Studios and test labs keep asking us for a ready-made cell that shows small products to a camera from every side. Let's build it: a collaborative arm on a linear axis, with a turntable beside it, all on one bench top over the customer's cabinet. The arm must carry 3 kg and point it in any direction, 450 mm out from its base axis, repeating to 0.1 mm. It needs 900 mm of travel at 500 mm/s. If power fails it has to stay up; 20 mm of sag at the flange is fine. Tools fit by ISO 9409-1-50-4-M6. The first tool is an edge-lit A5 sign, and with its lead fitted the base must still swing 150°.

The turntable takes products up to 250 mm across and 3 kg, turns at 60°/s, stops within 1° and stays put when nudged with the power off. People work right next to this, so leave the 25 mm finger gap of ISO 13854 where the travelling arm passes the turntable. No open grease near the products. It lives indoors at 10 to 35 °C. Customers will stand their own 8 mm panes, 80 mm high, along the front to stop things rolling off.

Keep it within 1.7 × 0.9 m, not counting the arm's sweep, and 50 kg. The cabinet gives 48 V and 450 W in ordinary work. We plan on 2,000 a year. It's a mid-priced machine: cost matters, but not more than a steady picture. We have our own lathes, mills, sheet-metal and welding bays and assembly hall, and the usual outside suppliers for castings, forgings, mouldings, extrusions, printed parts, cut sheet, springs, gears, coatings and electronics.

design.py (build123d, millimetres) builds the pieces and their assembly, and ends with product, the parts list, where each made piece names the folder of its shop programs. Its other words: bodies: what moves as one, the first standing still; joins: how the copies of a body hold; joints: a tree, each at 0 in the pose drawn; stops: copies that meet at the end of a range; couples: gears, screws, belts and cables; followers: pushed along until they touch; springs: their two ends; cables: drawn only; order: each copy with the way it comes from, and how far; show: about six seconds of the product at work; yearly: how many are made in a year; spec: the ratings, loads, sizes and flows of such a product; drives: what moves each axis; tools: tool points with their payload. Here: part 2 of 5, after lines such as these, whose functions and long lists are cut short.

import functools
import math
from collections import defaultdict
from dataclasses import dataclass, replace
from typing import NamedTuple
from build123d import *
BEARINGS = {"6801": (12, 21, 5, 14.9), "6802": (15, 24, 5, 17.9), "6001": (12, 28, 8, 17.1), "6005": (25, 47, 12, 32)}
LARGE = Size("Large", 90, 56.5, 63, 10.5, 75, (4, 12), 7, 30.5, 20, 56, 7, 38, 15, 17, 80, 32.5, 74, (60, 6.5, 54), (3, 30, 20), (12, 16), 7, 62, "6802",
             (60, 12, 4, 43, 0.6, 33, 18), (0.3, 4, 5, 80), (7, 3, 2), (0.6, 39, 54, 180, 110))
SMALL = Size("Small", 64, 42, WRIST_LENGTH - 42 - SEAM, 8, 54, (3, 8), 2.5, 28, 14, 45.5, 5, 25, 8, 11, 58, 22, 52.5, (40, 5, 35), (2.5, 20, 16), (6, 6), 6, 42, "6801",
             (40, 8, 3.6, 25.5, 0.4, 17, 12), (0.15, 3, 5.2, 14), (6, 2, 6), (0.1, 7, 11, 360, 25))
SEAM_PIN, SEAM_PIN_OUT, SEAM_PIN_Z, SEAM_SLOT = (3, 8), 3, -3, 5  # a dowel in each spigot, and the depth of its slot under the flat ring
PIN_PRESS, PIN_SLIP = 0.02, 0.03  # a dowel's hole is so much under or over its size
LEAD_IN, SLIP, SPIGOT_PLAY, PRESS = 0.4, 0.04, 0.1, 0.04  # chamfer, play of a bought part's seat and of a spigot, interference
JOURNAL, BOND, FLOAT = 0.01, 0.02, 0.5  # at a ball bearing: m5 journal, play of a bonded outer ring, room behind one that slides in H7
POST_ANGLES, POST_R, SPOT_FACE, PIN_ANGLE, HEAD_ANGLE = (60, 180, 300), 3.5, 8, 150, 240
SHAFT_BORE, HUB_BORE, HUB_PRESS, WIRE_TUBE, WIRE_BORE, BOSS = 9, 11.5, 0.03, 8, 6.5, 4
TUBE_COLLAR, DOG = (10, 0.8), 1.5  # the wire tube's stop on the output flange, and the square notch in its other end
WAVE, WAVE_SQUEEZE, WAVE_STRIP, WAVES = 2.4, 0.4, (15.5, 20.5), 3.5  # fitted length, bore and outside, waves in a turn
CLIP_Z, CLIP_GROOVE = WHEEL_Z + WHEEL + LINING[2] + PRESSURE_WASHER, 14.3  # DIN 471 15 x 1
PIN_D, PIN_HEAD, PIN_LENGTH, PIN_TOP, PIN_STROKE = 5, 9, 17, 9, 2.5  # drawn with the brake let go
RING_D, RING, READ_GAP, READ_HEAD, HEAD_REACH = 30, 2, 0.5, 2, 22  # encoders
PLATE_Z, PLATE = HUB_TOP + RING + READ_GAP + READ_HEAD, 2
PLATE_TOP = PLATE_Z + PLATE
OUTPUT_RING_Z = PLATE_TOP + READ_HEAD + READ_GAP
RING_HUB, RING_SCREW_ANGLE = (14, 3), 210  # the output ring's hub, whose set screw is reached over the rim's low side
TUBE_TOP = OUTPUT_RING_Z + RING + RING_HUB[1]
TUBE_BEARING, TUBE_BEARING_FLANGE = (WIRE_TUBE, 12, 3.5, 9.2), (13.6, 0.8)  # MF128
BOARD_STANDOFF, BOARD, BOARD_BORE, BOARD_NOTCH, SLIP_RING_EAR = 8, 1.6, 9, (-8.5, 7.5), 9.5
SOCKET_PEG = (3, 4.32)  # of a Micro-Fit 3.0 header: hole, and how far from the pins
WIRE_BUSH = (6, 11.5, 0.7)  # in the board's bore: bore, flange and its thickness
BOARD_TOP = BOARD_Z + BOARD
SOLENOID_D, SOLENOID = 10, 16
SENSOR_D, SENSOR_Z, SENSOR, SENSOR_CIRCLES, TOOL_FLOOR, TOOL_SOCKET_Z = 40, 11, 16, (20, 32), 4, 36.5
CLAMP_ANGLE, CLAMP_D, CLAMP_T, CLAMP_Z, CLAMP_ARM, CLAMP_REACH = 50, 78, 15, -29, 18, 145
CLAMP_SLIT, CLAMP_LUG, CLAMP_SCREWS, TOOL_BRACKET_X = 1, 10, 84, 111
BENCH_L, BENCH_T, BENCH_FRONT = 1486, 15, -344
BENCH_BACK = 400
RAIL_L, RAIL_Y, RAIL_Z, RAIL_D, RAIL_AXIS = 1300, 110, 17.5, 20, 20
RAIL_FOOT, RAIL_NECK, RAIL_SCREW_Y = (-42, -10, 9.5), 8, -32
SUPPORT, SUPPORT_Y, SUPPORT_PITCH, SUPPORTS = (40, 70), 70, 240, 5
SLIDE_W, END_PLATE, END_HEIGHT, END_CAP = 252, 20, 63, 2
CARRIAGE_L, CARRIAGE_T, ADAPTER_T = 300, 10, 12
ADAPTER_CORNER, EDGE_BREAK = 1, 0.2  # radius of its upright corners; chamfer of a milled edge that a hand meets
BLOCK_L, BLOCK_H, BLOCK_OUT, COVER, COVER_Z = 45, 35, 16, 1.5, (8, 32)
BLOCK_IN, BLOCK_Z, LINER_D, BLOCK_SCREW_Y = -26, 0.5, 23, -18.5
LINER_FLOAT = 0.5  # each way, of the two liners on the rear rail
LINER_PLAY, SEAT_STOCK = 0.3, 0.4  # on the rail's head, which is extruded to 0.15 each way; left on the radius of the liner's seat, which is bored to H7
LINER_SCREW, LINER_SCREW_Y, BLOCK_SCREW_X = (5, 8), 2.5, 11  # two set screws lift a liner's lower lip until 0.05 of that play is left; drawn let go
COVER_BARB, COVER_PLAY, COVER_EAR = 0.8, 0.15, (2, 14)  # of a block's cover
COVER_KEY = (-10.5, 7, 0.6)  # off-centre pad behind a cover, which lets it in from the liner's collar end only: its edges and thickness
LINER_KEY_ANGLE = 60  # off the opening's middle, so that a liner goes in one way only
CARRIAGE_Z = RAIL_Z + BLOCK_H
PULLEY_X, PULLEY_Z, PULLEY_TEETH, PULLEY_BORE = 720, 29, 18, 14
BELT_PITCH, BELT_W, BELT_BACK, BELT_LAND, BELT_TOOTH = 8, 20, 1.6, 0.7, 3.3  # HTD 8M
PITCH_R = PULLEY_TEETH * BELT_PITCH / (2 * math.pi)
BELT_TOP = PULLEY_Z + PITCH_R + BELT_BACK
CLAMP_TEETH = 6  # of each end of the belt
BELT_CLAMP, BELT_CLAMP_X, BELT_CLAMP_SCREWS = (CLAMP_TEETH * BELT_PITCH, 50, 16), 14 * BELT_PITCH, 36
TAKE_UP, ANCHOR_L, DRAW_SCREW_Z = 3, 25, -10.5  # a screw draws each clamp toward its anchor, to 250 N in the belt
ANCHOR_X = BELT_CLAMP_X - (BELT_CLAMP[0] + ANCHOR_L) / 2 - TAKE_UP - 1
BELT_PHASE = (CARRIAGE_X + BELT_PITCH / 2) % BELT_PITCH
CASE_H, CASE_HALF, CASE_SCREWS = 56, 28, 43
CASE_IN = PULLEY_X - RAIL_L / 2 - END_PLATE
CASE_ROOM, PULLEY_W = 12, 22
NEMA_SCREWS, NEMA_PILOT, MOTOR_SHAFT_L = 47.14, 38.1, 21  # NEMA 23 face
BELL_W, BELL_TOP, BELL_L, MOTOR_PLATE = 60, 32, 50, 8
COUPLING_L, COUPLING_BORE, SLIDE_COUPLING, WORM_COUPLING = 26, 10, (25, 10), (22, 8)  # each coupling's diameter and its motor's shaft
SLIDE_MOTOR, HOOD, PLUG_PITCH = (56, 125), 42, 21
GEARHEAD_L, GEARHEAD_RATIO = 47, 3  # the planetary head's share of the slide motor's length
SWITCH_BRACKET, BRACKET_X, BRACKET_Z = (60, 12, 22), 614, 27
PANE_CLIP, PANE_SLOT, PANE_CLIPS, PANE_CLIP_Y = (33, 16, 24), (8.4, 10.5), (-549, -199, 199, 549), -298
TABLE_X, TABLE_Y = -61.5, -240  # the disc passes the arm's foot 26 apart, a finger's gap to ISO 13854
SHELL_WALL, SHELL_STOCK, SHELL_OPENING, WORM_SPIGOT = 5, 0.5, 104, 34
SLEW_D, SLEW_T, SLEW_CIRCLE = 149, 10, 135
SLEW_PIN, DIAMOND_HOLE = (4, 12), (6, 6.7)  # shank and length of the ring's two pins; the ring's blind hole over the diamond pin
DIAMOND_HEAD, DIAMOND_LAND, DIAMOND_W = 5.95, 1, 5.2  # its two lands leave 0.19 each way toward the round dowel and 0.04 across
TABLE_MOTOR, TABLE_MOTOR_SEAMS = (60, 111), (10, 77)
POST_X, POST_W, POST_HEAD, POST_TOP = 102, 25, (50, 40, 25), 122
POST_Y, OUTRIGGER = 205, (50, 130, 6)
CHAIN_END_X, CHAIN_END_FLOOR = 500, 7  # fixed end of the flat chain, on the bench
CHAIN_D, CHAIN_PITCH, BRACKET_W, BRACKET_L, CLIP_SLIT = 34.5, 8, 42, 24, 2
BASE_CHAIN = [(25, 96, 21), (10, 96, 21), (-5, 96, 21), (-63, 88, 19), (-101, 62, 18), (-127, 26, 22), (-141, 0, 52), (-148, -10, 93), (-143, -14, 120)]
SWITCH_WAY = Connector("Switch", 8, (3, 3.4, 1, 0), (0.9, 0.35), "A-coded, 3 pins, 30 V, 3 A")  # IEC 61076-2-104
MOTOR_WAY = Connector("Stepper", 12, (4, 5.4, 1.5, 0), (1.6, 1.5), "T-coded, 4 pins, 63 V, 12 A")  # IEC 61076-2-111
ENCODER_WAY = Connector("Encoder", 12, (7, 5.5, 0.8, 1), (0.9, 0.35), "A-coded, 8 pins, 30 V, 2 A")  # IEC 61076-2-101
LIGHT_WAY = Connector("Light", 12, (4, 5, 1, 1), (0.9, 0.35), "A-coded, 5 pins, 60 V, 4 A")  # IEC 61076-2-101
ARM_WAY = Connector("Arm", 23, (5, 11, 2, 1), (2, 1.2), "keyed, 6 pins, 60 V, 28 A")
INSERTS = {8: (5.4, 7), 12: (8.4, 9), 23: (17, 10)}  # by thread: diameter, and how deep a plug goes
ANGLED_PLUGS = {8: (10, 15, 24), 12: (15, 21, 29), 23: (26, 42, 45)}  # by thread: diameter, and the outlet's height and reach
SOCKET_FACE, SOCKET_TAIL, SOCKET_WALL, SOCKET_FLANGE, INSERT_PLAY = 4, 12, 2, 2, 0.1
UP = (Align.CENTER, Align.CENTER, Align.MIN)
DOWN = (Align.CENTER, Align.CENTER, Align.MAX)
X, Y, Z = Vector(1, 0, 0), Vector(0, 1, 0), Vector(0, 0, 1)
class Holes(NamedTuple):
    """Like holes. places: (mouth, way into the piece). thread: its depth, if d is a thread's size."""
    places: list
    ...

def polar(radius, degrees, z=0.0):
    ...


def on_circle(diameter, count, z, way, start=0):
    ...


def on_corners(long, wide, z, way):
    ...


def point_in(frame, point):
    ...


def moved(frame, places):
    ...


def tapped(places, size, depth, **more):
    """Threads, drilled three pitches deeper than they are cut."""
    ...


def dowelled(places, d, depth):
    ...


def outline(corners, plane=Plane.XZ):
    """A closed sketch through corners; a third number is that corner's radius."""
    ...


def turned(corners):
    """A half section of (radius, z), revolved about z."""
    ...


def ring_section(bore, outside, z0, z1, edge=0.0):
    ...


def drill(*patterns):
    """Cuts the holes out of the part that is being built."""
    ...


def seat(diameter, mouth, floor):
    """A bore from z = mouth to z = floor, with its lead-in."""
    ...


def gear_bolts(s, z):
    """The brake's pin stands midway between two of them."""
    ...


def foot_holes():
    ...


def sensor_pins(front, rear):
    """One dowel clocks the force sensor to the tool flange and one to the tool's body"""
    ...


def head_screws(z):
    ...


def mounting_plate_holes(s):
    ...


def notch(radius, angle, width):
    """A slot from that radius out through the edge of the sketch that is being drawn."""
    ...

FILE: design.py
def make_mounting_plate(s):
    with BuildPart() as plate:
        with BuildSketch():
            Circle(s.motor_r + 2.5)
            split(bisect_by=Plane.YZ.offset(s.notch_x), keep=Keep.BOTTOM)
            for angle, reach, width in [*[(a, s.posts, 7.6) for a in POST_ANGLES], (PIN_ANGLE, s.pin_r, SOLENOID_D)]:
                SlotCenterPoint(polar(reach / 2, angle), polar(reach, angle), width)
            notch(HEAD_REACH + 4, HEAD_ANGLE, 6)
            with Locations(*[polar(s.posts, a) for a in POST_ANGLES]):
                Circle(1.6, mode=Mode.SUBTRACT)
            with Locations(*[at for at, _ in moved(Rot(0, 0, HEAD_ANGLE), head_screws(0))]):
                Circle(1.1, mode=Mode.SUBTRACT)
        extrude(amount=PLATE)
        drill(*mounting_plate_holes(s).values())
    return plate.part


class Socket(NamedTuple):
    """On a drive board: the middle, angle and pitch of its row of pins, and where the wires leave its plug."""
    x: float
    y: float
    angle: float
    pitch: float
    high: float  # over the board
    reach: float = 0  # toward +x, if it lies down


def board_sockets(s):
    """A joint's lead is threaded through its wire tube with ferrules and a 4 mm bus plug, and its keyed power plug goes into the next joint's side."""
    x = s.wire_x
    sockets = {"side power": Socket(x - 34, 15, 270, 5, 2.6, 22), "side bus": Socket(x - 12, 1.5, 270, 1.25, 7.3), "motor": Socket(x - 13.5, -10, 0, 3.96, 16.5),
               "tube power": Socket(-14.5, 0, 90, 5.08, 5, 5.5) if s is LARGE else Socket(-12, 0, 90, 3.5, 3.5, 4.5), "tube bus": Socket(1, -12.5, 0, 1.25, 7.3),
               "brake": Socket(-11, 10.5, 90, 1, 6.3), "motor encoder": Socket(-13.5, -14.5, 0, 1, 6.3), "output encoder": Socket(-4.5, -21, 0, 1, 6.3)}
    if s.name == SMALL.name:
        sockets |= {"side power": Socket(-1.5, 12.5, 270, 3, 2.5, 17), "motor": Socket(x - 13.5, -10, 0, 2.5, 9.8), "tool": Socket(-9, -8.5, 0, 2, 6.3)}
    return sockets


def make_drive_board(s):
    with BuildPart() as board:
        with BuildSketch():
            Circle(s.posts + 4)
            Circle(BOARD_BORE / 2, mode=Mode.SUBTRACT)
            notch(s.pin_r, PIN_ANGLE, SOLENOID_D + 1)
            notch(HEAD_REACH + 4, HEAD_ANGLE, 5)
            with Locations((s.notch_x, BOARD_NOTCH[0])):
                RectangleRounded(20, BOARD_NOTCH[1] - BOARD_NOTCH[0], 1.5, align=Align.MIN, mode=Mode.SUBTRACT)
            if s is SMALL:
                with Locations((SLIP_RING_EAR, 0)):
                    Circle(1.1, mode=Mode.SUBTRACT)
                with Locations(Vector(board_sockets(s)["side power"][:2]) + X * SOCKET_PEG[1]):
                    Circle(SOCKET_PEG[0] / 2, mode=Mode.SUBTRACT)
            with Locations(*[polar(s.posts, a) for a in POST_ANGLES]):
                Circle(1.6, mode=Mode.SUBTRACT)
        extrude(amount=BOARD)
    return board.part


# ---------------------------------------------------------------- bought for a joint
def teeth_r(s):
    return s.gear * 2.54 / 2


def race(s, side):
    """The crossed rollers' track, as the inner (-1) or the outer (1) ring has it."""
    r, middle = s.spline[0] / 2 + 1.2 + 0.1 * side, (s.spline[1] + s.gear_length) / 2 - 1
    return [(r, middle - 2.5), (r + 2.5, middle), (r, middle + 2.5)]


def gear_bolt_holes(s):
    return Holes(gear_bolts(s, s.spline[1] + 2), s.gear_screws[0] + 0.4, s.gear_length)


def inner_ring_holes(s):
    return tapped(on_circle(s.spline[2], s.gear_holes[1], s.spline[1], Z), s.gear_screws[0], 8.5)


def make_flexspline(s):
    r, top, flange = teeth_r(s), s.gear_length, race(s, 1)[0][0]
    with BuildPart() as hat:
        revolve(outline([(r - 0.7, 0.6), (r, 0.6), (r, s.spline[1] + 1), (r - 0.3, s.spline[1] + 2), (r - 0.3, top - 1.4), (flange, top - 1.4), (flange, top - 2.5),
                         (s.gear_d / 2 - 0.01, top - 2.5), (s.gear_d / 2 - 0.01, top - 0.3), (s.gear_d / 2 - 0.3, top), (flange, top), (flange, top - 1), (r - 0.7, top - 1)]), Axis.Z)
        drill(gear_bolt_holes(s))
    return hat.part


def make_circular_spline(s):
    with BuildPart() as spline:
        revolve(outline(ring_section(2 * teeth_r(s) + 0.2, s.spline[0] - 0.02, 0, s.spline[1], 0.4)), Axis.Z)
        drill(Holes(on_circle(s.spline[2], s.gear_holes[1], 0, Z), s.gear_screws[0] + 0.4, s.spline[1] + 1))
    return spline.part


def make_wave_generator(s):
    return turned(ring_section(BEARINGS[s.bearing][0] + 1.5, 2 * teeth_r(s) - 1.6, 1, 8, 0.4))


def make_roller_inner_ring(s):
    r, low, top = race(s, -1)[0][0], s.spline[1], s.gear_length - 3.5
    with BuildPart() as ring:
        revolve(outline([(teeth_r(s) + 1, low), (r, low), *race(s, -1), (r, top), (teeth_r(s) + 1, top)]), Axis.Z)
        drill(inner_ring_holes(s))
    return ring.part


def make_roller_outer_ring(s):
    r, low, top = race(s, 1)[0][0], s.spline[1] + 2, s.gear_length - 2.5
    with BuildPart() as ring:
        revolve(outline([(r, low), (s.gear_d / 2 - 0.01, low), (s.gear_d / 2 - 0.01, top), (r, top), *race(s, 1)[::-1]]), Axis.Z)
        drill(gear_bolt_holes(s))
    return ring.part


def stator_slots(s):
    outside, bore = s.motor_r - 2.2, s.motor[3] / 2 + 1
    with BuildSketch() as slots:
        with PolarLocations((outside + bore) / 2, s.motor[6]):
            Rectangle(outside - bore, math.pi * bore / s.motor[6])
    return slots.sketch


def make_stator(s):
    with BuildPart() as stack:
        revolve(outline(ring_section(s.motor[3], s.motor[0] - SLIP, 0, s.motor[1])), Axis.Z)
        extrude(stator_slots(s), amount=s.motor[1], mode=Mode.SUBTRACT)
    return stack.part


def make_winding(s):
    (stack, end), bore, outside = s.motor[1:3], s.motor[3] / 2 + 0.5, s.winding_r
    with BuildPart() as winding:
        extrude(stator_slots(s), amount=stack)
        for root, crown in ((0, -end), (stack, stack + end)):
            revolve(outline([(bore, root), (outside, root), (outside, crown, 1.5), (bore, crown, 1.5)]), Axis.Z)
    return winding.part


def make_magnet_ring(s):
    return turned(ring_section(s.motor[5], s.motor[3] - 2 * s.motor[4], 0, s.motor[1], 0.4))


def make_inner_ring(code):
    bore, _, width, inner = BEARINGS[code]
    return turned([(bore / 2, 0.3), (bore / 2 + 0.3, 0), (inner / 2, 0), (inner / 2, width), (bore / 2 + 0.3, width), (bore / 2, width - 0.3)])


def make_outer_ring(code):
    """With the seals, which lie a little below its faces."""
    _, outside, width, inner = BEARINGS[code]
    r, a, seal = outside / 2, inner / 2 + 0.05, outside / 2 - (outside - inner) / 6
    return turned([(a, 0.4), (seal, 0.4), (seal, 0), (r - 0.3, 0), (r, 0.3), (r, width - 0.3), (r - 0.3, width), (seal, width), (seal, width - 0.4), (a, width - 0.4)])


def make_rotary_seal(s):
    with BuildPart() as ring:
        Torus(s.gear_d / 2 - 0.7, 0.75)
    return ring.part


def make_wave_spring(s):
    """Wound crest to crest, its waves dying out at both ends. It is drawn near its fitted length, a little into the shim and the washer that it presses."""
    thick, turns = s.clutch[:2]
    layer, laps = thick + 0.03, turns + 1
    crest = (WAVE + WAVE_SQUEEZE - turns * layer - thick) / turns

    def height(turn):
        return crest * min(turn, 1, laps - turn)

    def rise(turn):
        below = sum(height(turn - k) for k in range(1, math.floor(turn) + 1)) + layer * sum(min(max((turn - k) * 7 + 0.5, 0), 1) for k in range(1, laps))
        return below + height(turn) * math.sin(math.pi * WAVES * turn) ** 2 - WAVE_SQUEEZE / 2

    def edge(diameter):
        return Edge.make_spline([polar(diameter / 2, 360 * k / 28, rise(k / 28)) for k in range(28 * laps + 1)], parameters=list(range(28 * laps + 1)))
    with BuildPart() as spring:
        extrude(Face.make_surface_from_curves(*map(edge, WAVE_STRIP)), amount=thick, dir=(0, 0, 1))
    return spring.part


def make_hub_circlip():
    r = CLIP_GROOVE / 2
    with BuildPart() as clip:
        with BuildSketch():
            with Locations((0, 0.45)):
                Circle(r + 1.75)
            with Locations((-3.4, -r - 1.2), (3.4, -r - 1.2)):
                Circle(1.7)
                Circle(0.85, mode=Mode.SUBTRACT)
            Circle(r, mode=Mode.SUBTRACT)
            Rectangle(3.3, 2 * r, align=(Align.CENTER, Align.MAX), mode=Mode.SUBTRACT)
        extrude(amount=1)
    return clip.part


def make_solenoid():
    """A tubular push solenoid with a threaded nose; its armature stops at both ends of the room inside."""
    r = SOLENOID_D / 2
    return turned([(1.05, -PLATE), (3, -PLATE), (3, 0), (r, 0), (r, SOLENOID), (1.05, SOLENOID), (1.05, 11 + PIN_STROKE), (2.55, 11 + PIN_STROKE), (2.55, 4), (1.05, 4)])


def make_plunger():
    tip = PIN_TOP - PLATE_TOP
    return turned([(0, tip), (1, tip), (1, 4), (2.5, 4), (2.5, 11), (1, 11), (1, SOLENOID), (0, SOLENOID)])


def make_motor_ring():
    """A light press fit down to the rotor hub's end, which a puller undoes."""
    return turned(ring_section(HUB_BORE + JOURNAL, RING_D, 0, RING, 0.2))


def ring_screw_holes():
    return tapped([(polar(RING_HUB[0] / 2, RING_SCREW_ANGLE, RING + RING_HUB[1] / 2), -polar(1, RING_SCREW_ANGLE))], 2, (RING_HUB[0] - WIRE_TUBE) / 2 + 0.5)


def make_output_ring():
    """Its nose stands on the inner ring of the tube's bearing, which sets the gap to the read head."""
    bore, nose, hub, foot = WIRE_TUBE / 2, TUBE_BEARING[3] / 2, RING_HUB[0] / 2, PLATE_TOP + TUBE_BEARING_FLANGE[1] - OUTPUT_RING_Z
    with BuildPart() as ring:
        revolve(outline([(bore, foot + 0.1), (bore + 0.1, foot), (nose, foot), (nose, 0), (RING_D / 2, 0), (RING_D / 2, RING), (hub, RING), (hub, RING + RING_HUB[1]), (bore, RING + RING_HUB[1])]), Axis.Z)
        drill(ring_screw_holes())
    return ring.part


def read_head_holes(threaded):
    return tapped(head_screws(READ_HEAD), 2, READ_HEAD) if threaded else Holes(head_screws(READ_HEAD), 2.2, READ_HEAD + 1)


def make_read_head(threaded):
    with BuildPart() as head:
        with BuildSketch():
            with Locations((HEAD_REACH - 6.5, 0)):
                RectangleRounded(13, 13, 1.5)
        extrude(amount=READ_HEAD)
        drill(read_head_holes(threaded))
    return head.part


def make_tube_bearing_inner_ring():
    bore, _, width, inner = TUBE_BEARING
    r, middle = inner / 2, -width / 2
    return turned([(bore / 2, -width), (r, -width), (r, middle - 0.5), (r - 0.25, middle - 0.5), (r - 0.25, middle + 0.5), (r, middle + 0.5), (r, 0), (bore / 2, 0)])


def make_tube_bearing_outer_ring():
    """With its flange, whose outer face lies on z = 0, and its shields; the balls are a plain rib"""
    (_, outside, width, inner), (flange, thick) = TUBE_BEARING, TUBE_BEARING_FLANGE
    a, r, middle = inner / 2 + 0.05, outside / 2, -width / 2
    return turned([(a, 0.3 - width), (r - 0.5, 0.3 - width), (r - 0.5, -width), (r - 0.15, -width), (r, 0.15 - width), (r, -thick), (flange / 2, -thick), (flange / 2, 0),
                   (r - 0.5, 0), (r - 0.5, -0.3), (a, -0.3), (a, middle + 0.45), (a - 0.25, middle + 0.45), (a - 0.25, middle - 0.45), (a, middle - 0.45)])


def make_wire_bush():
    """It stands still in the board, and is narrower than the wire tube: the wires bend over its round mouth, clear of the turning rim."""
    (bore, flange, thick), r = WIRE_BUSH, (BOARD_BORE - SPIGOT_PLAY) / 2
    return turned([(bore / 2, -BOARD, 0.5), (r - 0.3, -BOARD), (r, 0.3 - BOARD), (r, 0), (flange / 2, 0), (flange / 2, thick, 0.4), (bore / 2, thick, 1.5)])


def slip_ring_holes():
    return tapped([(Vector(SLIP_RING_EAR, 0, 0), Z)], 2, 3)


def make_slip_ring_case():
    """It stands in the board's bore, and one screw holds its ear."""
    r = BOARD_BORE / 2 - 0.05
    with BuildPart() as case:
        revolve(outline([(3.3, -BOARD), (r, -BOARD), (r, 0), (6, 0), (6, 1), (r, 1), (r, 5), (0, 5), (0, 3.1), (3.3, 3.1)]), Axis.Z)
        with BuildSketch():
            SlotCenterPoint((SLIP_RING_EAR - 1.7, 0), (SLIP_RING_EAR, 0), 4.6)
        extrude(amount=3)
        drill(slip_ring_holes())
    return case.part


def make_slip_ring_rotor():
    """Its dog lies in the notch of the wire tube."""
    end = TUBE_TOP - BOARD_TOP
    with BuildPart() as rotor:
        revolve(outline(ring_section(0, WIRE_BORE - 0.3, end - 5, 3)), Axis.Z)
        Cylinder(3.25, 3, align=UP)
        with Locations((0, 0, end)):
            Box(WIRE_TUBE - 0.4, DOG, DOG, align=DOWN)
    return rotor.part


def sensor_holes():
    return [tapped(on_circle(SENSOR_CIRCLES[0], 4, 0, Z), 3, 5), tapped(on_circle(SENSOR_CIRCLES[1], 4, SENSOR, -Z, 45), 3, 7)]


def make_force_sensor():
    r = (SENSOR_D - SLIP) / 2
    with BuildPart() as sensor:
        revolve(outline([(0, 0), (r - 0.5, 0), (r, 0.5), (r, 4), (r - 1, 4), (r - 1, 5), (r, 5), (r, SENSOR - 0.5), (r - 0.5, SENSOR), (0, SENSOR)]), Axis.Z)
        drill(*sensor_holes(), dowelled(list(zip(sensor_pins(0, SENSOR), (Z, -Z))), SEAM_PIN[0] + PIN_SLIP, SEAM_PIN[1] / 2))
    return sensor.part


# ================================================================ fasteners and fittings
# head's diameter, head's height, key
SCREWS = {"ISO4762": {2: (3.8, 2, 1.5), 2.5: (4.5, 2.5, 2), 3: (5.5, 3, 2.5), 4: (7, 4, 3), 5: (8.5, 5, 4), 6: (10, 6, 5), 8: (13, 8, 6)},
          "ISO7380": {3: (5.7, 1.65, 2), 4: (7.6, 2.2, 2.5), 5: (9.5, 2.75, 3)},
          "ISO10642": {3: (6.72, 1.86, 2), 4: (8.96, 2.48, 2.5), 5: (11.2, 3.1, 3), 6: (13.44, 3.72, 4), 8: (17.92, 4.96, 5)},
          "DIN965": {3: (5.6, 1.3, 2), 4: (7.5, 1.75, 2.5)}}


def make_screw(standard, size, length):
    head, high, key = SCREWS[standard][size]
    r, h, tip = size / 2, head / 2, 0.12 * size
    shank = [(0, -length), (r - tip, -length), (r, tip - length)]
    with BuildPart() as screw:
        if standard == "ISO4762":
            top = high
            revolve(outline([*shank, (r, 0), (h, 0), (h, 0.9 * high), (h - 0.1 * high, high), (0, high)]), Axis.Z)
        elif standard == "ISO7380":
            top = high
            revolve(outline([*shank, (r, 0), (h, 0), (h, high, 0.85 * high), (0, high)]), Axis.Z)
        else:
            top = 0
            revolve(outline([*shank, (r, -high), (h, 0), (0, 0)]), Axis.Z)
        with BuildSketch(Plane.XY.offset(top)):
            RegularPolygon(key / 2, 6, major_radius=False)
        extrude(amount=-0.6 * high, mode=Mode.SUBTRACT)
    return screw.part


def make_nut():
    with BuildPart() as nut:  # ISO 4032 M4
        with BuildSketch():
            RegularPolygon(3.5, 6, major_radius=False)
            Circle(2, mode=Mode.SUBTRACT)
        extrude(amount=3.2)
    return nut.part


WASHERS = {4: (4.3, 9, 0.8), 5: (5.3, 10, 1), 6: (6.4, 12, 1.6)}  # ISO 7089


def make_washer(bore, outside, thick):
    return turned(ring_section(bore, outside, 0, thick))


def make_set_screw(size, length):
    r = size / 2
    with BuildPart() as screw:  # ISO 4026
        revolve(outline([(0, -length), (0.75 * r, -length), (r, r / 4 - length), (r, 0), (0, 0)]), Axis.Z)
        with BuildSketch():
            RegularPolygon(r / 2, 6, major_radius=False)
        extrude(amount=-r, mode=Mode.SUBTRACT)
    return screw.part


def make_dowel(d, length):
    return turned([(0, 0), (d / 2 - 0.4, 0), (d / 2, 0.4), (d / 2, length - 0.4), (d / 2 - 0.4, length), (0, length)])


def make_diamond_pin():
    """A round shank, and a larger head that is relieved toward +x and -x. The head is shut in between shell and slewing ring."""
    (d, length), r = SLEW_PIN, DIAMOND_HEAD / 2
    with BuildPart() as pin:
        revolve(outline([(0, 0), (d / 2 - LEAD_IN, 0), (d / 2, LEAD_IN), (d / 2, SHELL_WALL), (r, SHELL_WALL), (r, length - LEAD_IN), (r - LEAD_IN, length), (0, length)]), Axis.Z)
        with BuildSketch(Plane.XY.offset(SHELL_WALL)):
            with PolarLocations(0, 2):
                Polygon((DIAMOND_LAND / 2, -r), (d, -r), (d, r), (DIAMOND_LAND / 2, r), (DIAMOND_W / 2, 0), align=None)
        extrude(amount=length, mode=Mode.SUBTRACT)
    return pin.part


def make_standoff(length):
    with BuildPart() as standoff:
        with BuildSketch():
            RegularPolygon(2.75, 6, major_radius=False, rotation=30)
        extrude(amount=length)
        Cylinder(1.5, 6, align=DOWN)
        with Locations((0, 0, length)):
            Cylinder(1.5, 6, align=DOWN, mode=Mode.SUBTRACT)
    return standoff.part


def make_gland():
    with BuildPart() as gland:  # M16 x 1.5
        revolve(outline([(4.6, -8), (8, -8), (8, 8), (9, 8), (9, 18, 3), (4.6, 18)]), Axis.Z)
        for z, high in ((0, 3), (8, 6)):
            with BuildSketch(Plane.XY.offset(z)):
                RegularPolygon(9.5, 6, major_radius=False)
                Circle(4.6, mode=Mode.SUBTRACT)
            extrude(amount=high)
    return gland.part


def make_panel_socket(thread, length):
    """A round socket whose flange bears on z = 0."""
    r = thread / 2
    return turned([(0, -length), (r, -length), (r, 0), (r + 1.5, 0), (r + 1.5, 2), (r, 2), (r, 7), (r - 1, 7), (r - 1, 3), (0, 3)])


def insert_face(c, play=0.0):
    """The insert that holds the female contacts, with its keyway toward +y; with play, the room for it among the other half's pins."""
    (count, circle, pin, middle), (wide, deep), r = c.pins, c.key, INSERTS[c.thread][0] / 2
    with BuildSketch() as face:
        Circle(r + play)
        with Locations((0, r - deep + play)):
            Rectangle(wide - 2 * play, r, align=(Align.CENTER, Align.MIN), mode=Mode.SUBTRACT)
        with PolarLocations(circle / 2, count, 90 + 180 / count):
            Circle(pin / 2, mode=Mode.SUBTRACT)
        if middle:
            Circle(pin / 2, mode=Mode.SUBTRACT)
    return face.sketch


def socket_barrel(c):
    return c.thread + 2 * SOCKET_WALL


def flange_screws(c, z):
    return on_circle(socket_barrel(c) + 11, 2, z, -Z, 90)


def make_flange_socket(c):
    """The live half has the female contacts; its flange bears on z = 0"""
    r, floor = socket_barrel(c) / 2, SOCKET_FACE - INSERTS[c.thread][1]
    with BuildPart() as socket:
        with BuildSketch():
            RectangleRounded(2 * r + 2, 2 * r + 20, 3)
        extrude(amount=SOCKET_FLANGE)
        revolve(outline(ring_section(0, 2 * r, -SOCKET_TAIL, SOCKET_FACE)), Axis.Z)
        add(seat(c.thread, SOCKET_FACE, floor), mode=Mode.SUBTRACT)
        extrude(Pos(0, 0, floor) * insert_face(c), amount=SOCKET_FACE - 0.5 - floor)
        drill(Holes(flange_screws(c, SOCKET_FLANGE), 3.2, SOCKET_FLANGE + 1, sink=6))
    return socket.part


def plug_nose(c):
    return SOCKET_FACE + 0.5 - INSERTS[c.thread][1]


def make_angled_plug(c):
    """In its socket's frame, with the cable toward -y. Its threaded ring is drawn in one with its body"""
    d, high, reach = ANGLED_PLUGS[c.thread]
    r, ring = d / 2, SOCKET_FACE + d / 2
    with BuildPart() as plug:
        revolve(outline([(0, plug_nose(c)), (c.thread / 2, plug_nose(c)), (c.thread / 2, SOCKET_FACE), (r, SOCKET_FACE), (r, ring), (r - 0.5, ring),
                         (r - 0.5, high + r, d / 10), (0, high + r)]), Axis.Z)
        flutes(d, 12, d / 12, SOCKET_FACE, ring)
        add(Plane((0, 0, high), X, -Y).location * turned([(0, 0), (0.8 * r, 0), (0.8 * r, 0.7 * reach), (0.6 * r, reach), (0, reach)]))
        extrude(Pos(0, 0, plug_nose(c)) * insert_face(c, INSERT_PLAY), amount=SOCKET_FACE - plug_nose(c), mode=Mode.SUBTRACT)
    return plug.part


def make_wood_screw(d, length):
    with BuildPart() as screw:  # countersunk
        revolve(outline([(0, -length), (0.1, -length), (d / 2, 1.2 * d - length), (d / 2, -d / 2), (d, 0), (0, 0)]), Axis.Z)
        with PolarLocations(0, 2, angular_range=180):
            Box(d, 0.7, 0.8 * d, mode=Mode.SUBTRACT)
    return screw.part


# ================================================================ slide
ALONG = Plane.YZ  # a section across the slide: y, then z


def support_places():
    return [SUPPORT_PITCH * (k - (SUPPORTS - 1) / 2) for k in range(SUPPORTS)]


def pane_clip_frames():
    """The second clip holds a pane that runs across the bench."""
    return [Pos(x, PANE_CLIP_Y - 8 * (k == 1), 0) * Rot(0, 0, 90 * (k == 1)) for k, x in enumerate(PANE_CLIPS)]


# sockets in the bench's top, where each cable goes down to the cabinet; a plug's cable leaves toward its frame's -y
BENCH_SOCKETS = {"table motor": (MOTOR_WAY, Pos(95, TABLE_Y + 57) * Rot(0, 0, -90)), "table switch": (SWITCH_WAY, Pos(160, TABLE_Y + 72) * Rot(0, 0, -60)),
                 "slide motor": (MOTOR_WAY, Pos(650, 300) * Rot(0, 0, 90)), "slide encoder": (ENCODER_WAY, Pos(650, 328) * Rot(0, 0, 90)),
                 "light": (LIGHT_WAY, Pos(630, 235) * Rot(0, 0, -90)), "arm": (ARM_WAY, Pos(720, 365)),
                 "right switch": (SWITCH_WAY, Pos(681, -55)), "left switch": (SWITCH_WAY, Pos(-681, -55))}
SWITCH_LEAD = (707, -130)  # where an end switch's lead comes down on the bench


def bench_holes():
    def from_below(points):
        return [(Vector(p[0], p[1], -BENCH_T), Z) for p in map(tuple, points)]
    return {"rails": Holes(from_below((x, side * (RAIL_Y + RAIL_SCREW_Y)) for side in (1, -1) for x in support_places()), 6.6, BENCH_T + 1, sink=14.4),
            "table": Holes(from_below(Vector(TABLE_X, TABLE_Y) + at for at, _ in on_circle(SLEW_CIRCLE, 4, 0, Z, 45)), 5.5, BENCH_T + 1, sink=11.6),
            "clips": Holes(from_below(point_in(f, (x, 0, 0)) for f in pane_clip_frames() for x in (-8, 8)), 4.5, BENCH_T + 1, sink=9.4),
            "chain": Holes([(Vector(CHAIN_END_X + at.X, POST_Y), -Z) for at, _ in chain_end_holes().places], 2.8, BENCH_T - 1.5),
            "flanges": Holes([place for c, at in BENCH_SOCKETS.values() for place in moved(at, flange_screws(c, 0))], 2.1, 11.5),
            **{name: Holes(from_below([at.position]), socket_barrel(c) + 0.5, BENCH_T + 1) for name, (c, at) in BENCH_SOCKETS.items()}}


def make_bench_top():
    with BuildPart() as bench:
        with Locations((0, (BENCH_FRONT + BENCH_BACK) / 2, 0)):
            Box(BENCH_L, BENCH_BACK - BENCH_FRONT, BENCH_T, align=DOWN)
        drill(*bench_holes().values())
    return bench.part


def support_holes():
    return [Holes([(Vector(0, RAIL_Y + RAIL_SCREW_Y - SUPPORT_Y, RAIL_Z), -Z)], 6.6, RAIL_Z + 1)]


def make_support():
    with BuildPart() as block:
        Box(*SUPPORT, RAIL_Z, align=UP)
        drill(*support_holes())
    return block.part


def rail_section():
    """A round head on a neck that leans out from a flat foot; y = 0 is the head's axis."""
    inner, outer, high = RAIL_FOOT
    with BuildSketch(ALONG) as section:
        with Locations(((inner + outer) / 2, high / 2)):
            RectangleRounded(outer - inner, high, 0.8)
        with Locations((0, RAIL_AXIS)):
            Circle(RAIL_D / 2)
            Rectangle(20, RAIL_NECK, rotation=225, align=(Align.MIN, Align.CENTER))
    return section.sketch

def rail_holes():
    return [tapped([(Vector(x, RAIL_SCREW_Y, 0), Z) for x in support_places()], 6, RAIL_FOOT[2] + 2),
            tapped([(Vector(side * RAIL_L / 2, 0, RAIL_AXIS), -side * X) for side in (-1, 1)], 8, 20)]


def make_rail():
    with BuildPart() as rail:
        extrude(rail_section(), amount=RAIL_L / 2, both=True)
        drill(*rail_holes())
    return rail.part


def rail_opening(mode=Mode.SUBTRACT):
    """The corner of a bearing block that the rail's neck passes through."""
    with Locations((-2.5, RAIL_AXIS - 2.5)):
        Rectangle(40, 40, align=(Align.MAX, Align.MAX), mode=mode)


def block_section():
    """As extruded."""
    with BuildSketch(ALONG) as section:
        with Locations((BLOCK_IN, BLOCK_Z)):
            Rectangle(BLOCK_OUT - BLOCK_IN, BLOCK_H - BLOCK_Z, align=(Align.MIN, Align.MIN))
        rail_opening()
        fillet(section.vertices(), 0.8)
        Polygon((BLOCK_OUT, COVER_Z[0]), (BLOCK_OUT, COVER_Z[1]), (BLOCK_OUT - COVER, COVER_Z[1] + COVER_BARB), (BLOCK_OUT - COVER, COVER_Z[0] - COVER_BARB),
                align=None, mode=Mode.SUBTRACT)  # dovetail for the cover
        with Locations((BLOCK_OUT - COVER, (sum(COVER_Z) - COVER_KEY[0] - COVER_KEY[1]) / 2)):
            Rectangle(2 * (COVER_KEY[2] + COVER_PLAY), COVER_KEY[1] - COVER_KEY[0] + 4 * COVER_PLAY, mode=Mode.SUBTRACT)
        with Locations((0, RAIL_AXIS)):
            Circle(LINER_D / 2 - SEAT_STOCK, mode=Mode.SUBTRACT)
            Rectangle(LINER_D / 2 + 1.5, 3.1, rotation=LINER_KEY_ANGLE, align=(Align.MIN, Align.CENTER), mode=Mode.SUBTRACT)  # keys the liner
    return section.sketch


def block_holes():
    ends = (-BLOCK_SCREW_X, BLOCK_SCREW_X)
    return {"carriage": tapped([(Vector(x, BLOCK_SCREW_Y, BLOCK_H), -Z) for x in ends], 6, 20),
            "liner": tapped([(Vector(x, LINER_SCREW_Y, BLOCK_Z), Z) for x in ends], LINER_SCREW[0], 11)}


def make_bearing_block():
    end = BLOCK_L / 2 - COVER
    with BuildPart() as block:
        extrude(block_section(), amount=end, both=True)
        add(Plane((0, 0, RAIL_AXIS), -Y, X).location * seat(LINER_D, end, -end - 1), mode=Mode.SUBTRACT)
        drill(*block_holes().values())
    return block.part


def make_liner(play):
    """Its collar bears on the end of the block, and the cover's ear keeps it there."""
    end = BLOCK_L / 2 - COVER
    with BuildPart() as liner:
        with BuildSketch(ALONG):
            with Locations((0, RAIL_AXIS)):
                Circle(LINER_D / 2 - 0.02)
                Rectangle(LINER_D / 2 + 1.3, 3, rotation=LINER_KEY_ANGLE, align=(Align.MIN, Align.CENTER))
        extrude(amount=end, both=True)
        with BuildSketch(ALONG.offset(end)):
            with Locations((0, RAIL_AXIS)):
                Circle(LINER_D / 2 + 1.5)
                Rectangle(RAIL_D, 2 * RAIL_D, mode=Mode.INTERSECT)
        extrude(amount=COVER - COVER_PLAY)
        with BuildSketch(ALONG):
            with Locations((0, RAIL_AXIS)):
                SlotCenterToCenter(2 * play, RAIL_D + LINER_PLAY) if play else Circle((RAIL_D + LINER_PLAY) / 2)
            rail_opening(Mode.ADD)
        extrude(amount=BLOCK_L, both=True, mode=Mode.SUBTRACT)
    return liner.part


def make_block_cover():
    """It slides along a bearing block's dovetail until its catch drops behind the far end; its ear keeps the liner in. Its face lies on z = 0 and looks down."""
    edge, tip, ledge = (COVER_Z[1] - COVER_Z[0]) / 2 - COVER_PLAY, BLOCK_L / 2 - COVER_PLAY, BLOCK_L / 2 - COVER + COVER_PLAY
    heel, (low, high, pad) = -ledge - COVER_EAR[0], COVER_KEY
    with BuildPart() as cover:
        extrude(outline([(-edge, 0), (edge, 0), (edge + COVER_BARB, COVER), (-edge - COVER_BARB, COVER)], Plane.YZ.offset(heel)), amount=tip - heel)
        with BuildSketch():
            for side in (-1, 1):  # notches for a screwdriver
                with Locations((side * 14.5, edge)):
                    Rectangle(3.5, 8, rotation=side * 25)
        extrude(amount=COVER, mode=Mode.SUBTRACT)
        with BuildSketch(Plane.XY.offset(COVER)):  # the pad also thickens the ear's root
            Polygon((heel, low), (0, low), (0, high), (heel, high), align=None)
        extrude(amount=pad, taper=1)
        with BuildSketch(Plane.XY.offset(COVER)):
            with Locations((heel, 0)):
                Rectangle(*COVER_EAR, align=(Align.MIN, Align.CENTER))
        extrude(amount=BLOCK_OUT - COVER - RAIL_D / 2 - LINER_FLOAT - 0.2, taper=1)
        catch = COVER + pad + COVER_BARB
        extrude(outline([(ledge, COVER), (tip, COVER), (tip - 0.05, COVER + pad), (ledge + 0.2, catch), (ledge + 0.03, catch)]), amount=2.5, both=True)  # the catch
    return cover.part


def block_frames():
    """On the carriage, whose frame lies on the bench under its middle."""
    return [Rot(0, 0, turn) * Pos(x * (CARRIAGE_L - BLOCK_L - COVER_EAR[0]) / 2, RAIL_Y, RAIL_Z) for turn in (0, 180) for x in (-1, 1)]


def beside_belt(xs, z, way):
    return [(Vector(x, side * BELT_CLAMP_SCREWS / 2, z), way) for x in xs for side in (-1, 1)]


def belt_clamp_holes():
    long, _, thick = BELT_CLAMP
    return {"carriage": tapped(beside_belt([0], -thick, Z), 6, thick), "draw": Holes([(Vector(long / 2, 0, DRAW_SCREW_Z), -X)], 5.5, long + 1)}


def belt_anchor_holes():
    return [tapped(beside_belt([0], 0, -Z), 6, BELT_CLAMP[2] + 2), tapped([(Vector(ANCHOR_L / 2, 0, DRAW_SCREW_Z), -X)], 5, 14)]


def adapter_screws(z):
    return on_corners(180, 180, z, -Z)


def adapter_pins(z, way):
    """Unevenly placed, so that the adapter goes on one way only"""
    return [(Vector(x, y, z), way) for x, y in ((0, 90), (30, -90))]


def carriage_holes():
    blocks = [(Vector(at.X, at.Y, CARRIAGE_T), -Z) for f in block_frames() for at, _ in moved(f, block_holes()["carriage"].places)]
    sunk = Holes(blocks, 6.6, CARRIAGE_T + 1, sink=13.8)
    return {"blocks": sunk, "anchors": sunk._replace(places=beside_belt((-ANCHOR_X, ANCHOR_X), CARRIAGE_T, -Z)), "adapter": tapped(adapter_screws(CARRIAGE_T), 6, CARRIAGE_T + 2),
            "dowels": dowelled(adapter_pins(CARRIAGE_T, -Z), 5 - PIN_PRESS, CARRIAGE_T + 1)}


def clamp_screws(z):
    return beside_belt((-BELT_CLAMP_X, BELT_CLAMP_X), z, -Z)


def clamp_slots():
    """In the carriage plate, for the screws of the belt's clamps"""
    with BuildSketch() as slots:
        with Locations(*[at for at, _ in clamp_screws(0)]):
            SlotCenterToCenter(2 * TAKE_UP, 6.6)
    return slots.sketch


def make_carriage_plate():
    with BuildPart() as plate:
        Box(CARRIAGE_L, SLIDE_W, CARRIAGE_T, align=UP)
        Box(CARRIAGE_L, BELT_W + 2, BELT_TOP - CARRIAGE_Z, align=UP, mode=Mode.SUBTRACT)  # the belt's back lies here
        extrude(clamp_slots(), amount=CARRIAGE_T, mode=Mode.SUBTRACT)
        drill(*carriage_holes().values())
    return plate.part


def outrigger_holes():
    """Measured from the post's axis."""
    return {"adapter": Holes([(Vector(x, -92, OUTRIGGER[2]), -Z) for x in (-14, 14)], 6.6, OUTRIGGER[2] + 1, sink=13.6),
            "post": Holes([(Vector(0, 0, 0), Z)], 6.6, OUTRIGGER[2] + 1, sink=13.6)}


def bracket_holes():
    """Of a round chain's end bracket, whose z is the chain's axis and whose foot looks toward -y."""
    return Holes([(Vector(side * (BRACKET_W / 2 + 5), 4 - BRACKET_W / 2, 0), -Y) for side in (-1, 1)], 4.5, 5)


BASE_BRACKET = Plane((BASE_CHAIN[0][0] - BRACKET_L / 2 - 2, *BASE_CHAIN[0][1:]), Y, X).location
TOOL_BRACKET = Pos(TOOL_BRACKET_X, (CLAMP_ARM + BRACKET_W) / 2, CLAMP_T / 2)


def adapter_holes():
    def down(places):
        return [(Vector(at.X, at.Y, 0), -Z) for at, _ in places]
    outrigger = moved(Pos(POST_X, POST_Y, 0), outrigger_holes()["adapter"].places)
    return {"carriage": Holes(adapter_screws(0), 6.6, ADAPTER_T + 1, counter=(11, 6.5)),
            "threads": tapped(down(foot_holes()["bolts"].places + outrigger), 6, ADAPTER_T + 2),
            "clamps": Holes(clamp_screws(0), 20, ADAPTER_T + 1, sink=20.8),  # the belt is tensioned and changed with the arm in place
            "bracket": tapped(down(moved(BASE_BRACKET, bracket_holes().places)), 4, ADAPTER_T + 2),
            "dowels": Holes(down(foot_holes()["dowels"].places), 5 - PIN_PRESS, ADAPTER_T + 1, sink=5.8, reamed=True),
            "pins": dowelled(adapter_pins(-ADAPTER_T, Z), 5 + PIN_SLIP, 8)}


def adapter_plan():
    with BuildSketch() as plan:
        RectangleRounded(CARRIAGE_L, SLIDE_W, ADAPTER_CORNER)
    return plan.sketch


def make_adapter_plate():
    with BuildPart() as plate:
        extrude(adapter_plan(), amount=-ADAPTER_T)
        chamfer(plate.edges().group_by(Axis.Z)[-1], EDGE_BREAK)
        drill(*adapter_holes().values())
    return plate.part


def belt_clamp_section():
    """Grooved for the belt's teeth; z = 0 is the carriage's underside"""
    long, _, thick = BELT_CLAMP
    land = PULLEY_Z + PITCH_R - BELT_LAND - CARRIAGE_Z
    with BuildSketch(Plane.XZ) as section:
        with Locations((0, -thick)):
            Rectangle(long, thick + land, align=(Align.CENTER, Align.MIN))
        with Locations((0, land + 1.2)):
            with GridLocations(BELT_PITCH, 0, CLAMP_TEETH, 1):
                SlotCenterToCenter(4, 5.4, rotation=90, mode=Mode.SUBTRACT)
    return section.sketch


def make_belt_clamp():
    with BuildPart() as clamp:
        extrude(belt_clamp_section(), amount=BELT_CLAMP[1] / 2, both=True)
        drill(*belt_clamp_holes().values())
    return clamp.part


def belt_anchor_section():
    """The belt's spare end runs through its channel; z = 0 is the carriage's underside"""
    with BuildSketch(ALONG) as section:
        Rectangle(*BELT_CLAMP[1:], align=(Align.CENTER, Align.MAX))
        Rectangle(BELT_W + 2, 5.5, align=(Align.CENTER, Align.MAX), mode=Mode.SUBTRACT)
        fillet(section.vertices(), 0.8)
    return section.sketch


def make_belt_anchor():
    with BuildPart() as anchor:
        extrude(belt_anchor_section(), amount=ANCHOR_L / 2, both=True)
        drill(*belt_anchor_holes())
    return anchor.part


def belt_point(along, out):
    """The point that lies so far round the belt from the top of the left pulley, and so far outside its pitch line."""
    run, bend = 2 * PULLEY_X, math.pi * PITCH_R
    laps, along = divmod(along, run + bend)
    turn, side = max(along - run, 0) / PITCH_R, -1 if laps % 2 else 1
    return side * (min(along, run) - PULLEY_X + (PITCH_R + out) * math.sin(turn)), side * (PITCH_R + out) * math.cos(turn)


def make_belt():
    """An open length whose two ends meet under the carriage; it is drawn closed"""
    inside, half = [], 2.4
    for k in range(4 * PULLEY_X // BELT_PITCH + PULLEY_TEETH):
        at = BELT_PHASE + k * BELT_PITCH
        root, end = belt_point(at + half, -BELT_LAND), belt_point(at + BELT_PITCH - half, -BELT_LAND)
        inside += [Edge.make_three_point_arc(belt_point(at - half, -BELT_LAND), belt_point(at, -BELT_LAND - BELT_TOOTH), root), Edge.make_line(root, end)]
    with BuildSketch() as back:
        SlotCenterToCenter(2 * PULLEY_X, 2 * (PITCH_R + BELT_BACK))
    with BuildPart() as belt:
        extrude(Pos(0, 0, -BELT_W / 2) * Face(back.wire(), [Wire(inside)]), amount=BELT_W, dir=(0, 0, 1))
    return belt.part


def pulley_section():
    _, _, width, inner = BEARINGS["6005"]
    bore = BEARINGS["6005"][0] + JOURNAL
    end, a, r = CASE_ROOM + 0.5 + width, PULLEY_BORE / 2, PITCH_R
    half = [(a, end - 0.5), (a + 0.5, end), (bore / 2 - 0.5, end), (bore / 2, end - 0.5), (bore / 2, end - width), (inner / 2 - 1, end - width), (inner / 2 - 1, PULLEY_W / 2), (r, PULLEY_W / 2)]
    return [(r, -z) for r, z in half] + half[::-1]


PULLEY_GROOVE = (PITCH_R - BELT_LAND - 0.8, 5.4, 0.8)  # radius of its centre, width, radius at a tooth's tip
KEYWAY = (5, PULLEY_BORE / 2 + 2.3)  # DIN 6885: width, reach from the axis


def pulley_bar():
    """The section of HTD 8M toothed bar."""
    centre, width, tip = PULLEY_GROOVE
    with BuildSketch() as section:
        Circle(PITCH_R - BELT_LAND - 0.06)
        with PolarLocations(centre + 2, PULLEY_TEETH):
            SlotCenterToCenter(4, width, mode=Mode.SUBTRACT)
        offset(amount=-tip)
        offset(amount=tip)
    return section.sketch


def make_pulley():
    with BuildPart() as pulley:
        extrude(pulley_bar(), amount=CASE_HALF, both=True)
        revolve(outline(pulley_section()), Axis.Z, mode=Mode.INTERSECT)
        with BuildSketch():
            Rectangle(KEYWAY[1], KEYWAY[0], align=(Align.MIN, Align.CENTER))
        extrude(amount=CASE_HALF, both=True, mode=Mode.SUBTRACT)
    return pulley.part


CASE_GROOVE = (49.5, CASE_ROOM + 12.5, 1.85)  # DIN 472 47 x 1.75: diameter, lower flank, width
CASE_POCKET = 2 * (PITCH_R + BELT_BACK + 1)


def pulley_case_holes():
    corner = CASE_H / 2 - 5.5
    return {"face": tapped(on_corners(CASE_SCREWS, CASE_SCREWS, CASE_HALF, -Z), 4, 9),
            "dowels": Holes([(Vector(corner, side * corner, 0), Z) for side in (-1, 1)], 4, 6.5, sink=4.6, reamed=True),
            "plate": tapped([(Vector(-CASE_IN, side * 14, (CASE_ROOM + CASE_HALF) / 2), X) for side in (-1, 1)], 6, 14)}


def make_pulley_case():
    """Half a pulley housing; z = 0 is the belt's middle."""
    with BuildPart() as case:
        extrude(outline([(-CASE_IN, -CASE_H / 2), (CASE_H / 2, -CASE_H / 2, 4), (CASE_H / 2, CASE_H / 2, 4), (-CASE_IN, CASE_H / 2)], Plane.XY), amount=CASE_HALF)
        with BuildSketch():
            SlotCenterPoint((-CASE_IN / 2, 0), (0, 0), CASE_POCKET)
        extrude(amount=CASE_ROOM, mode=Mode.SUBTRACT)
        add(seat(BEARINGS["6005"][1], CASE_HALF, 0), mode=Mode.SUBTRACT)
        revolve(outline(ring_section(0, CASE_GROOVE[0], CASE_GROOVE[1], CASE_GROOVE[1] + CASE_GROOVE[2])), Axis.Z, mode=Mode.SUBTRACT)
        drill(*pulley_case_holes().values())
    return case.part


def make_bore_circlip():
    r = CASE_GROOVE[0] / 2
    with BuildPart() as clip:
        with BuildSketch():
            Circle(r)
            with Locations((-0.9, 0)):
                Circle(r - 3.5, mode=Mode.SUBTRACT)
            with Locations(polar(r - 3.6, 160), polar(r - 3.6, 200)):
                Circle(2.8)
                Circle(1.25, mode=Mode.SUBTRACT)
            Rectangle(2 * r, 9.5, align=(Align.MAX, Align.CENTER), mode=Mode.SUBTRACT)
        extrude(amount=1.75)
    return clip.part


BELT_SLOTS = [(0, PULLEY_Z + side * (PITCH_R - 1.2), BELT_W + 8, 8) for side in (-1, 1)]  # x, y, length, width


def end_plate_holes():
    """The plate's x runs across the slide, its y up, its z out from the rails' ends."""
    half = SLIDE_W / 2 - END_CAP
    return {"rails": Holes([(Vector(side * RAIL_Y, RAIL_Z + RAIL_AXIS, END_PLATE), -Z) for side in (-1, 1)], 9, END_PLATE + 1, counter=(15, 9)),
            "case": Holes([(Vector(side * at.Z, PULLEY_Z + at.Y, 0), Z) for side in (-1, 1) for at, _ in pulley_case_holes()["plate"].places], 6.6, END_PLATE + 1, counter=(11, 7)),
            "bracket": tapped([(Vector(side * half, BRACKET_Z + up, END_PLATE / 2), -side * X) for side in (-1, 1) for up in (-4.5, 4.5)], 3, 10)}


def make_end_plate():
    with BuildPart() as plate:
        with BuildSketch():
            Rectangle(SLIDE_W - 2 * END_CAP, END_HEIGHT, align=(Align.CENTER, Align.MIN))
            for x, y, long, wide in BELT_SLOTS:
                with Locations((x, y)):
                    SlotOverall(long, wide, mode=Mode.SUBTRACT)
        extrude(amount=END_PLATE)
        drill(*end_plate_holes().values())
    return plate.part


def make_end_cap():
    with BuildPart() as cap:
        with BuildSketch():
            RectangleRounded(END_PLATE, END_HEIGHT, 1, align=(Align.CENTER, Align.MIN))
            with Locations((0, BRACKET_Z - 4.5), (0, BRACKET_Z + 4.5)):
                Circle(1.7, mode=Mode.SUBTRACT)
        extrude(amount=END_CAP)
    return cap.part


BRACKET_SLOT = (26, 30, 3.4)  # middle, length, width
BRACKET_WALL, BRACKET_PAD = 3, 42  # the pad that bears on the end plate begins here


def switch_bracket_holes():
    return {"plate": Holes([(Vector(RAIL_L / 2 + END_PLATE / 2 - BRACKET_X, up, SWITCH_BRACKET[1]), -Z) for up in (-4.5, 4.5)], 3.4, SWITCH_BRACKET[1] + 1, counter=(6, 4)),
            "lamp": Holes([(Vector(4, up, SWITCH_BRACKET[1]), -Z) for up in (-4.5, 4.5)], 3, BRACKET_WALL + 1),
            "lead": Holes([(Vector(SWITCH_BRACKET[0], 0, 4.5), -X)], 3, SWITCH_BRACKET[0] - BRACKET_PAD + 1)}


def make_switch_bracket():
    long, deep, high = SWITCH_BRACKET
    with BuildPart() as bracket:
        with BuildSketch():
            Rectangle(long, high, align=(Align.MIN, Align.CENTER))
            with Locations((BRACKET_SLOT[0], -4.5), (BRACKET_SLOT[0], 4.5)):
                SlotOverall(*BRACKET_SLOT[1:], mode=Mode.SUBTRACT)
        extrude(amount=deep)
        Box(BRACKET_PAD, high, deep - BRACKET_WALL, align=(Align.MIN, Align.CENTER, Align.MIN), mode=Mode.SUBTRACT)
        drill(*switch_bracket_holes().values())
    return bracket.part


def end_switch_holes():
    return [tapped([(Vector(0, 0, 0), -Z)], 3, 6)]


def make_end_switch():
    with BuildPart() as switch:
        with Locations((-3, 0, 0)):
            Box(30, 8, 8, align=DOWN)
        drill(*end_switch_holes())
    return switch.part


def bell_screws(z):
    return on_corners(48, 20, z, -Z)


BELL_BORE = 30
PILOT_L, SPACER_PILOT = 1.5, 30  # of the pilots that bring each motor into line with its shaft; the bore that the motor spacer's enters
BELL_PILOTS = (BEARINGS["6005"][1], 0, -1), (NEMA_PILOT + 0.1, BELL_L, 1)  # into the pulley case and into the motor plate: bore, face and way
COUPLING_Z = CASE_HALF + BELL_L + MOTOR_PLATE - 9 - COUPLING_L  # from the belt's middle
SET_SCREWS = (6, 20)  # along a coupling


def bell_holes():
    return {"case": Holes(on_corners(CASE_SCREWS, CASE_SCREWS, BELL_L, -Z), 4.5, BELL_L + 1, counter=(8, BELL_L - 28)),
            "plate": tapped(bell_screws(BELL_L), 4, 10),
            "key": Holes([(Vector(0, BELL_TOP, COUPLING_Z - CASE_HALF + z), -Y) for z in SET_SCREWS], 8, BELL_TOP - 12)}


def bell_section():
    with BuildSketch() as section:
        with Locations((0, (BELL_TOP - CASE_H / 2) / 2)):
            RectangleRounded(BELL_W, BELL_TOP + CASE_H / 2, 4)
    return section.sketch


def pilot_ring(hollow, bore, face, way):
    """Stands on z = face, and centres its piece in the next one's bore"""
    r, end = (bore - SPIGOT_PLAY) / 2, face + way * PILOT_L
    return turned([(hollow / 2, face), (r, face), (r, end - way * EDGE_BREAK), (r - EDGE_BREAK, end), (hollow / 2, end)])


def make_coupling_housing():
    with BuildPart() as bell:
        extrude(bell_section(), amount=BELL_L)
        Cylinder(BELL_BORE / 2, BELL_L, align=UP, mode=Mode.SUBTRACT)
        for pilot in BELL_PILOTS:
            add(pilot_ring(BELL_BORE, *pilot))
        drill(*bell_holes().values())
    return bell.part


def slide_motor_plate_holes():
    return {"bell": Holes(bell_screws(MOTOR_PLATE), 4.5, MOTOR_PLATE + 1, counter=(7.4, 4.5)),
            "motor": tapped(on_corners(NEMA_SCREWS, NEMA_SCREWS, MOTOR_PLATE, -Z), 4, MOTOR_PLATE + 2)}


def make_slide_motor_plate():
    with BuildPart() as plate:
        extrude(bell_section(), amount=MOTOR_PLATE)
        for mouth in (0, MOTOR_PLATE):
            add(seat(NEMA_PILOT + 0.1, mouth, MOTOR_PLATE - mouth), mode=Mode.SUBTRACT)
        drill(*slide_motor_plate_holes().values())
    return plate.part


KEY, FLAT = (5, 20), 0.5  # DIN 6885 A 5 x 5 x 20; depth of a flat under a set screw
DRIVE_SHAFT_END = COUPLING_Z + 12


def drive_shaft_section():
    r, stub, collar = (PULLEY_BORE - SLIP) / 2, (COUPLING_BORE - SLIP) / 2, CASE_GROOVE[1]
    return [(0, -14), (r - 0.5, -14), (r, -13.5), (r, collar), (9, collar), (9, COUPLING_Z), (stub, COUPLING_Z), (stub, DRIVE_SHAFT_END - 0.5), (stub - 0.5, DRIVE_SHAFT_END), (0, DRIVE_SHAFT_END)]


def shaft_flat(diameter, end, length):
    with Locations((diameter / 2 - FLAT, 0, end)):
        Box(2, diameter, length, align=(Align.MIN, Align.CENTER, Align.MAX), mode=Mode.SUBTRACT)


def make_drive_shaft():
    with BuildPart() as shaft:
        revolve(outline(drive_shaft_section()), Axis.Z)
        with BuildSketch(Plane.YZ.offset(PULLEY_BORE / 2 - 3)):
            SlotOverall(KEY[1], KEY[0], rotation=90)
        extrude(amount=KEY[0], mode=Mode.SUBTRACT)
        shaft_flat(COUPLING_BORE, DRIVE_SHAFT_END, 10)
    return shaft.part


def make_key():
    with BuildPart() as key:
        with BuildSketch():
            SlotOverall(KEY[1], KEY[0])
        extrude(amount=KEY[0])
    return key.part


def coupling_holes(d):
    return [tapped([(Vector(d / 2, 0, z), -X) for z in SET_SCREWS], 4, d / 2 - 3.4)]


def make_coupling(d, shaft):
    r, long, a, b = d / 2, COUPLING_L, COUPLING_BORE / 2, shaft / 2 + 0.01
    with BuildPart() as coupling:
        revolve(outline([(a, 0.5), (a + 0.5, 0), (r, 0), (r, 10), (r - 1, 10), (r - 1, 16), (r, 16), (r, long), (b + 0.5, long), (b, long - 0.5), (b, 13.5), (a, 12.5)]), Axis.Z)
        drill(*coupling_holes(d))
    return coupling.part


def stepper_section(side, z):
    """Its corners are cut away for the flange's screws."""
    with BuildSketch(Plane.XY.offset(z)) as section:
        Rectangle(side, side)
        with GridLocations(NEMA_SCREWS + 10, NEMA_SCREWS + 10, 2, 2):
            RectangleRounded(22, 22, 5, mode=Mode.SUBTRACT)
        chamfer(section.vertices().filter_by(lambda corner: max(abs(corner.X), abs(corner.Y)) > side / 2 - 0.01), 1)
    return section.sketch


def motor_flange(side):
    """Adds a NEMA flange, whose face lies on z = 0, to the part that is being built."""
    with BuildSketch() as face:
        RectangleRounded(side, side, 3)
        with GridLocations(NEMA_SCREWS, NEMA_SCREWS, 2, 2):
            Circle(2.25, mode=Mode.SUBTRACT)
    extrude(face.sketch, amount=-MOTOR_PLATE)
    Cylinder(NEMA_PILOT / 2, 1.6, align=UP)


def bell_seams(side, *depths):
    """Cuts the seams between a motor's stack and its end bells."""
    with BuildSketch(*[Plane.XY.offset(-depth) for depth in depths]) as seams:
        Rectangle(side + 2, side + 2)
        Rectangle(side - 0.8, side - 0.8, mode=Mode.SUBTRACT)
    extrude(seams.sketch, amount=-0.5, mode=Mode.SUBTRACT)


def make_table_stepper():
    """Its flange lies on z = 0 and its body below."""
    side, length = TABLE_MOTOR
    with BuildPart() as motor:
        motor_flange(side)
        extrude(stepper_section(side, -length), amount=length - MOTOR_PLATE)
        bell_seams(side, *TABLE_MOTOR_SEAMS)
        Cylinder(WORM_COUPLING[1] / 2 + 0.05, 60, mode=Mode.SUBTRACT)
    return motor.part


def make_gearhead():
    side = SLIDE_MOTOR[0]
    with BuildPart() as head:
        motor_flange(side)
        Cylinder(side / 2 - 1, GEARHEAD_L, align=DOWN)
        extrude(stepper_section(side, -GEARHEAD_L), amount=10)
        Cylinder(SLIDE_COUPLING[1] / 2 + 0.05, 60, mode=Mode.SUBTRACT)
    return head.part


def make_slide_stepper():
    """Behind its gearhead, whose flange lies on z = 0."""
    side, length = SLIDE_MOTOR
    with BuildPart() as motor:
        extrude(stepper_section(side, -length), amount=length - GEARHEAD_L)
        bell_seams(side, GEARHEAD_L + 9, length - 12)
    return motor.part


def make_stepper_shaft(d):
    long = MOTOR_SHAFT_L
    with BuildPart() as shaft:
        revolve(outline([(0, -29.9), (d / 2, -29.9), (d / 2, long - 0.5), (d / 2 - 0.5, long), (0, long)]), Axis.Z)
        shaft_flat(d, long, 15)
    return shaft.part


HOOD_TOP, PLUG_Z = 34, -24  # over the motor's axis; along it
HOOD_SOCKET, PLUG_NUT, PLUG_L = 14, (7, 13), 45  # a socket's height; a nut's thread and its length
HOOD_SOCKETS = [(c, Plane((HOOD_TOP, side * PLUG_PITCH / 2, PLUG_Z), Y, X).location) for c, side in ((MOTOR_WAY, -1), (ENCODER_WAY, 1))]


def make_motor_hood():
    """The slide motor's encoder hood, with the two M12 sockets on top (+x), one coded for the windings and one for the encoder."""
    side = SLIDE_MOTOR[0]
    with BuildPart() as hood:
        with BuildSketch():
            with Locations(((HOOD_TOP - side / 2) / 2, 0)):
                RectangleRounded(HOOD_TOP + side / 2, side, 5)
            with GridLocations(NEMA_SCREWS + 13, NEMA_SCREWS + 13, 2, 2):  # room for a key to the flange's screws
                RectangleRounded(21, 21, 4, mode=Mode.SUBTRACT)
        extrude(amount=-HOOD)
        with Locations(*[at for _, at in HOOD_SOCKETS]):  # each socket on a square flange, with its screws' heads
            Box(17, 17, 2.5, align=UP)
            Cylinder(6, HOOD_SOCKET, align=UP)
            with GridLocations(12.5, 12.5, 2, 2):
                Cylinder(1.8, 4, align=UP)
        for c, at in HOOD_SOCKETS:
            extrude(at * Pos(0, 0, HOOD_SOCKET) * insert_face(c, INSERT_PLAY), amount=-INSERTS[c.thread][1], mode=Mode.SUBTRACT)
        with Locations(*[Plane((x, y * side / 2, z), z_dir=y * Y) for x in (-14, 14) for y in (-1, 1) for z in (-6, 6 - HOOD)]):  # heads of the hood's screws
            Cylinder(2.75, 2, align=UP)
    return hood.part


def flutes(d, count, width, z0, z1):
    """Cuts shallow grooves along a grip of that diameter, out of the part that is being built."""
    with Locations((0, 0, z0)):
        with PolarLocations(d / 2 + 0.4 * width, count, 180 / count):
            Cylinder(0.65 * width, z1 - z0, align=UP, mode=Mode.SUBTRACT)


def make_plug_nut():
    deep, long = PLUG_NUT
    with BuildPart() as nut:
        revolve(outline([(6, 0), (7, 0), (7, 2), (7.5, 2.5), (7.5, 10), (6.5, 11), (6.5, long), (4.5, long), (4.5, deep), (6, deep)]), Axis.Z)
        flutes(15, 20, 1.2, 2, 11)
    return nut.part
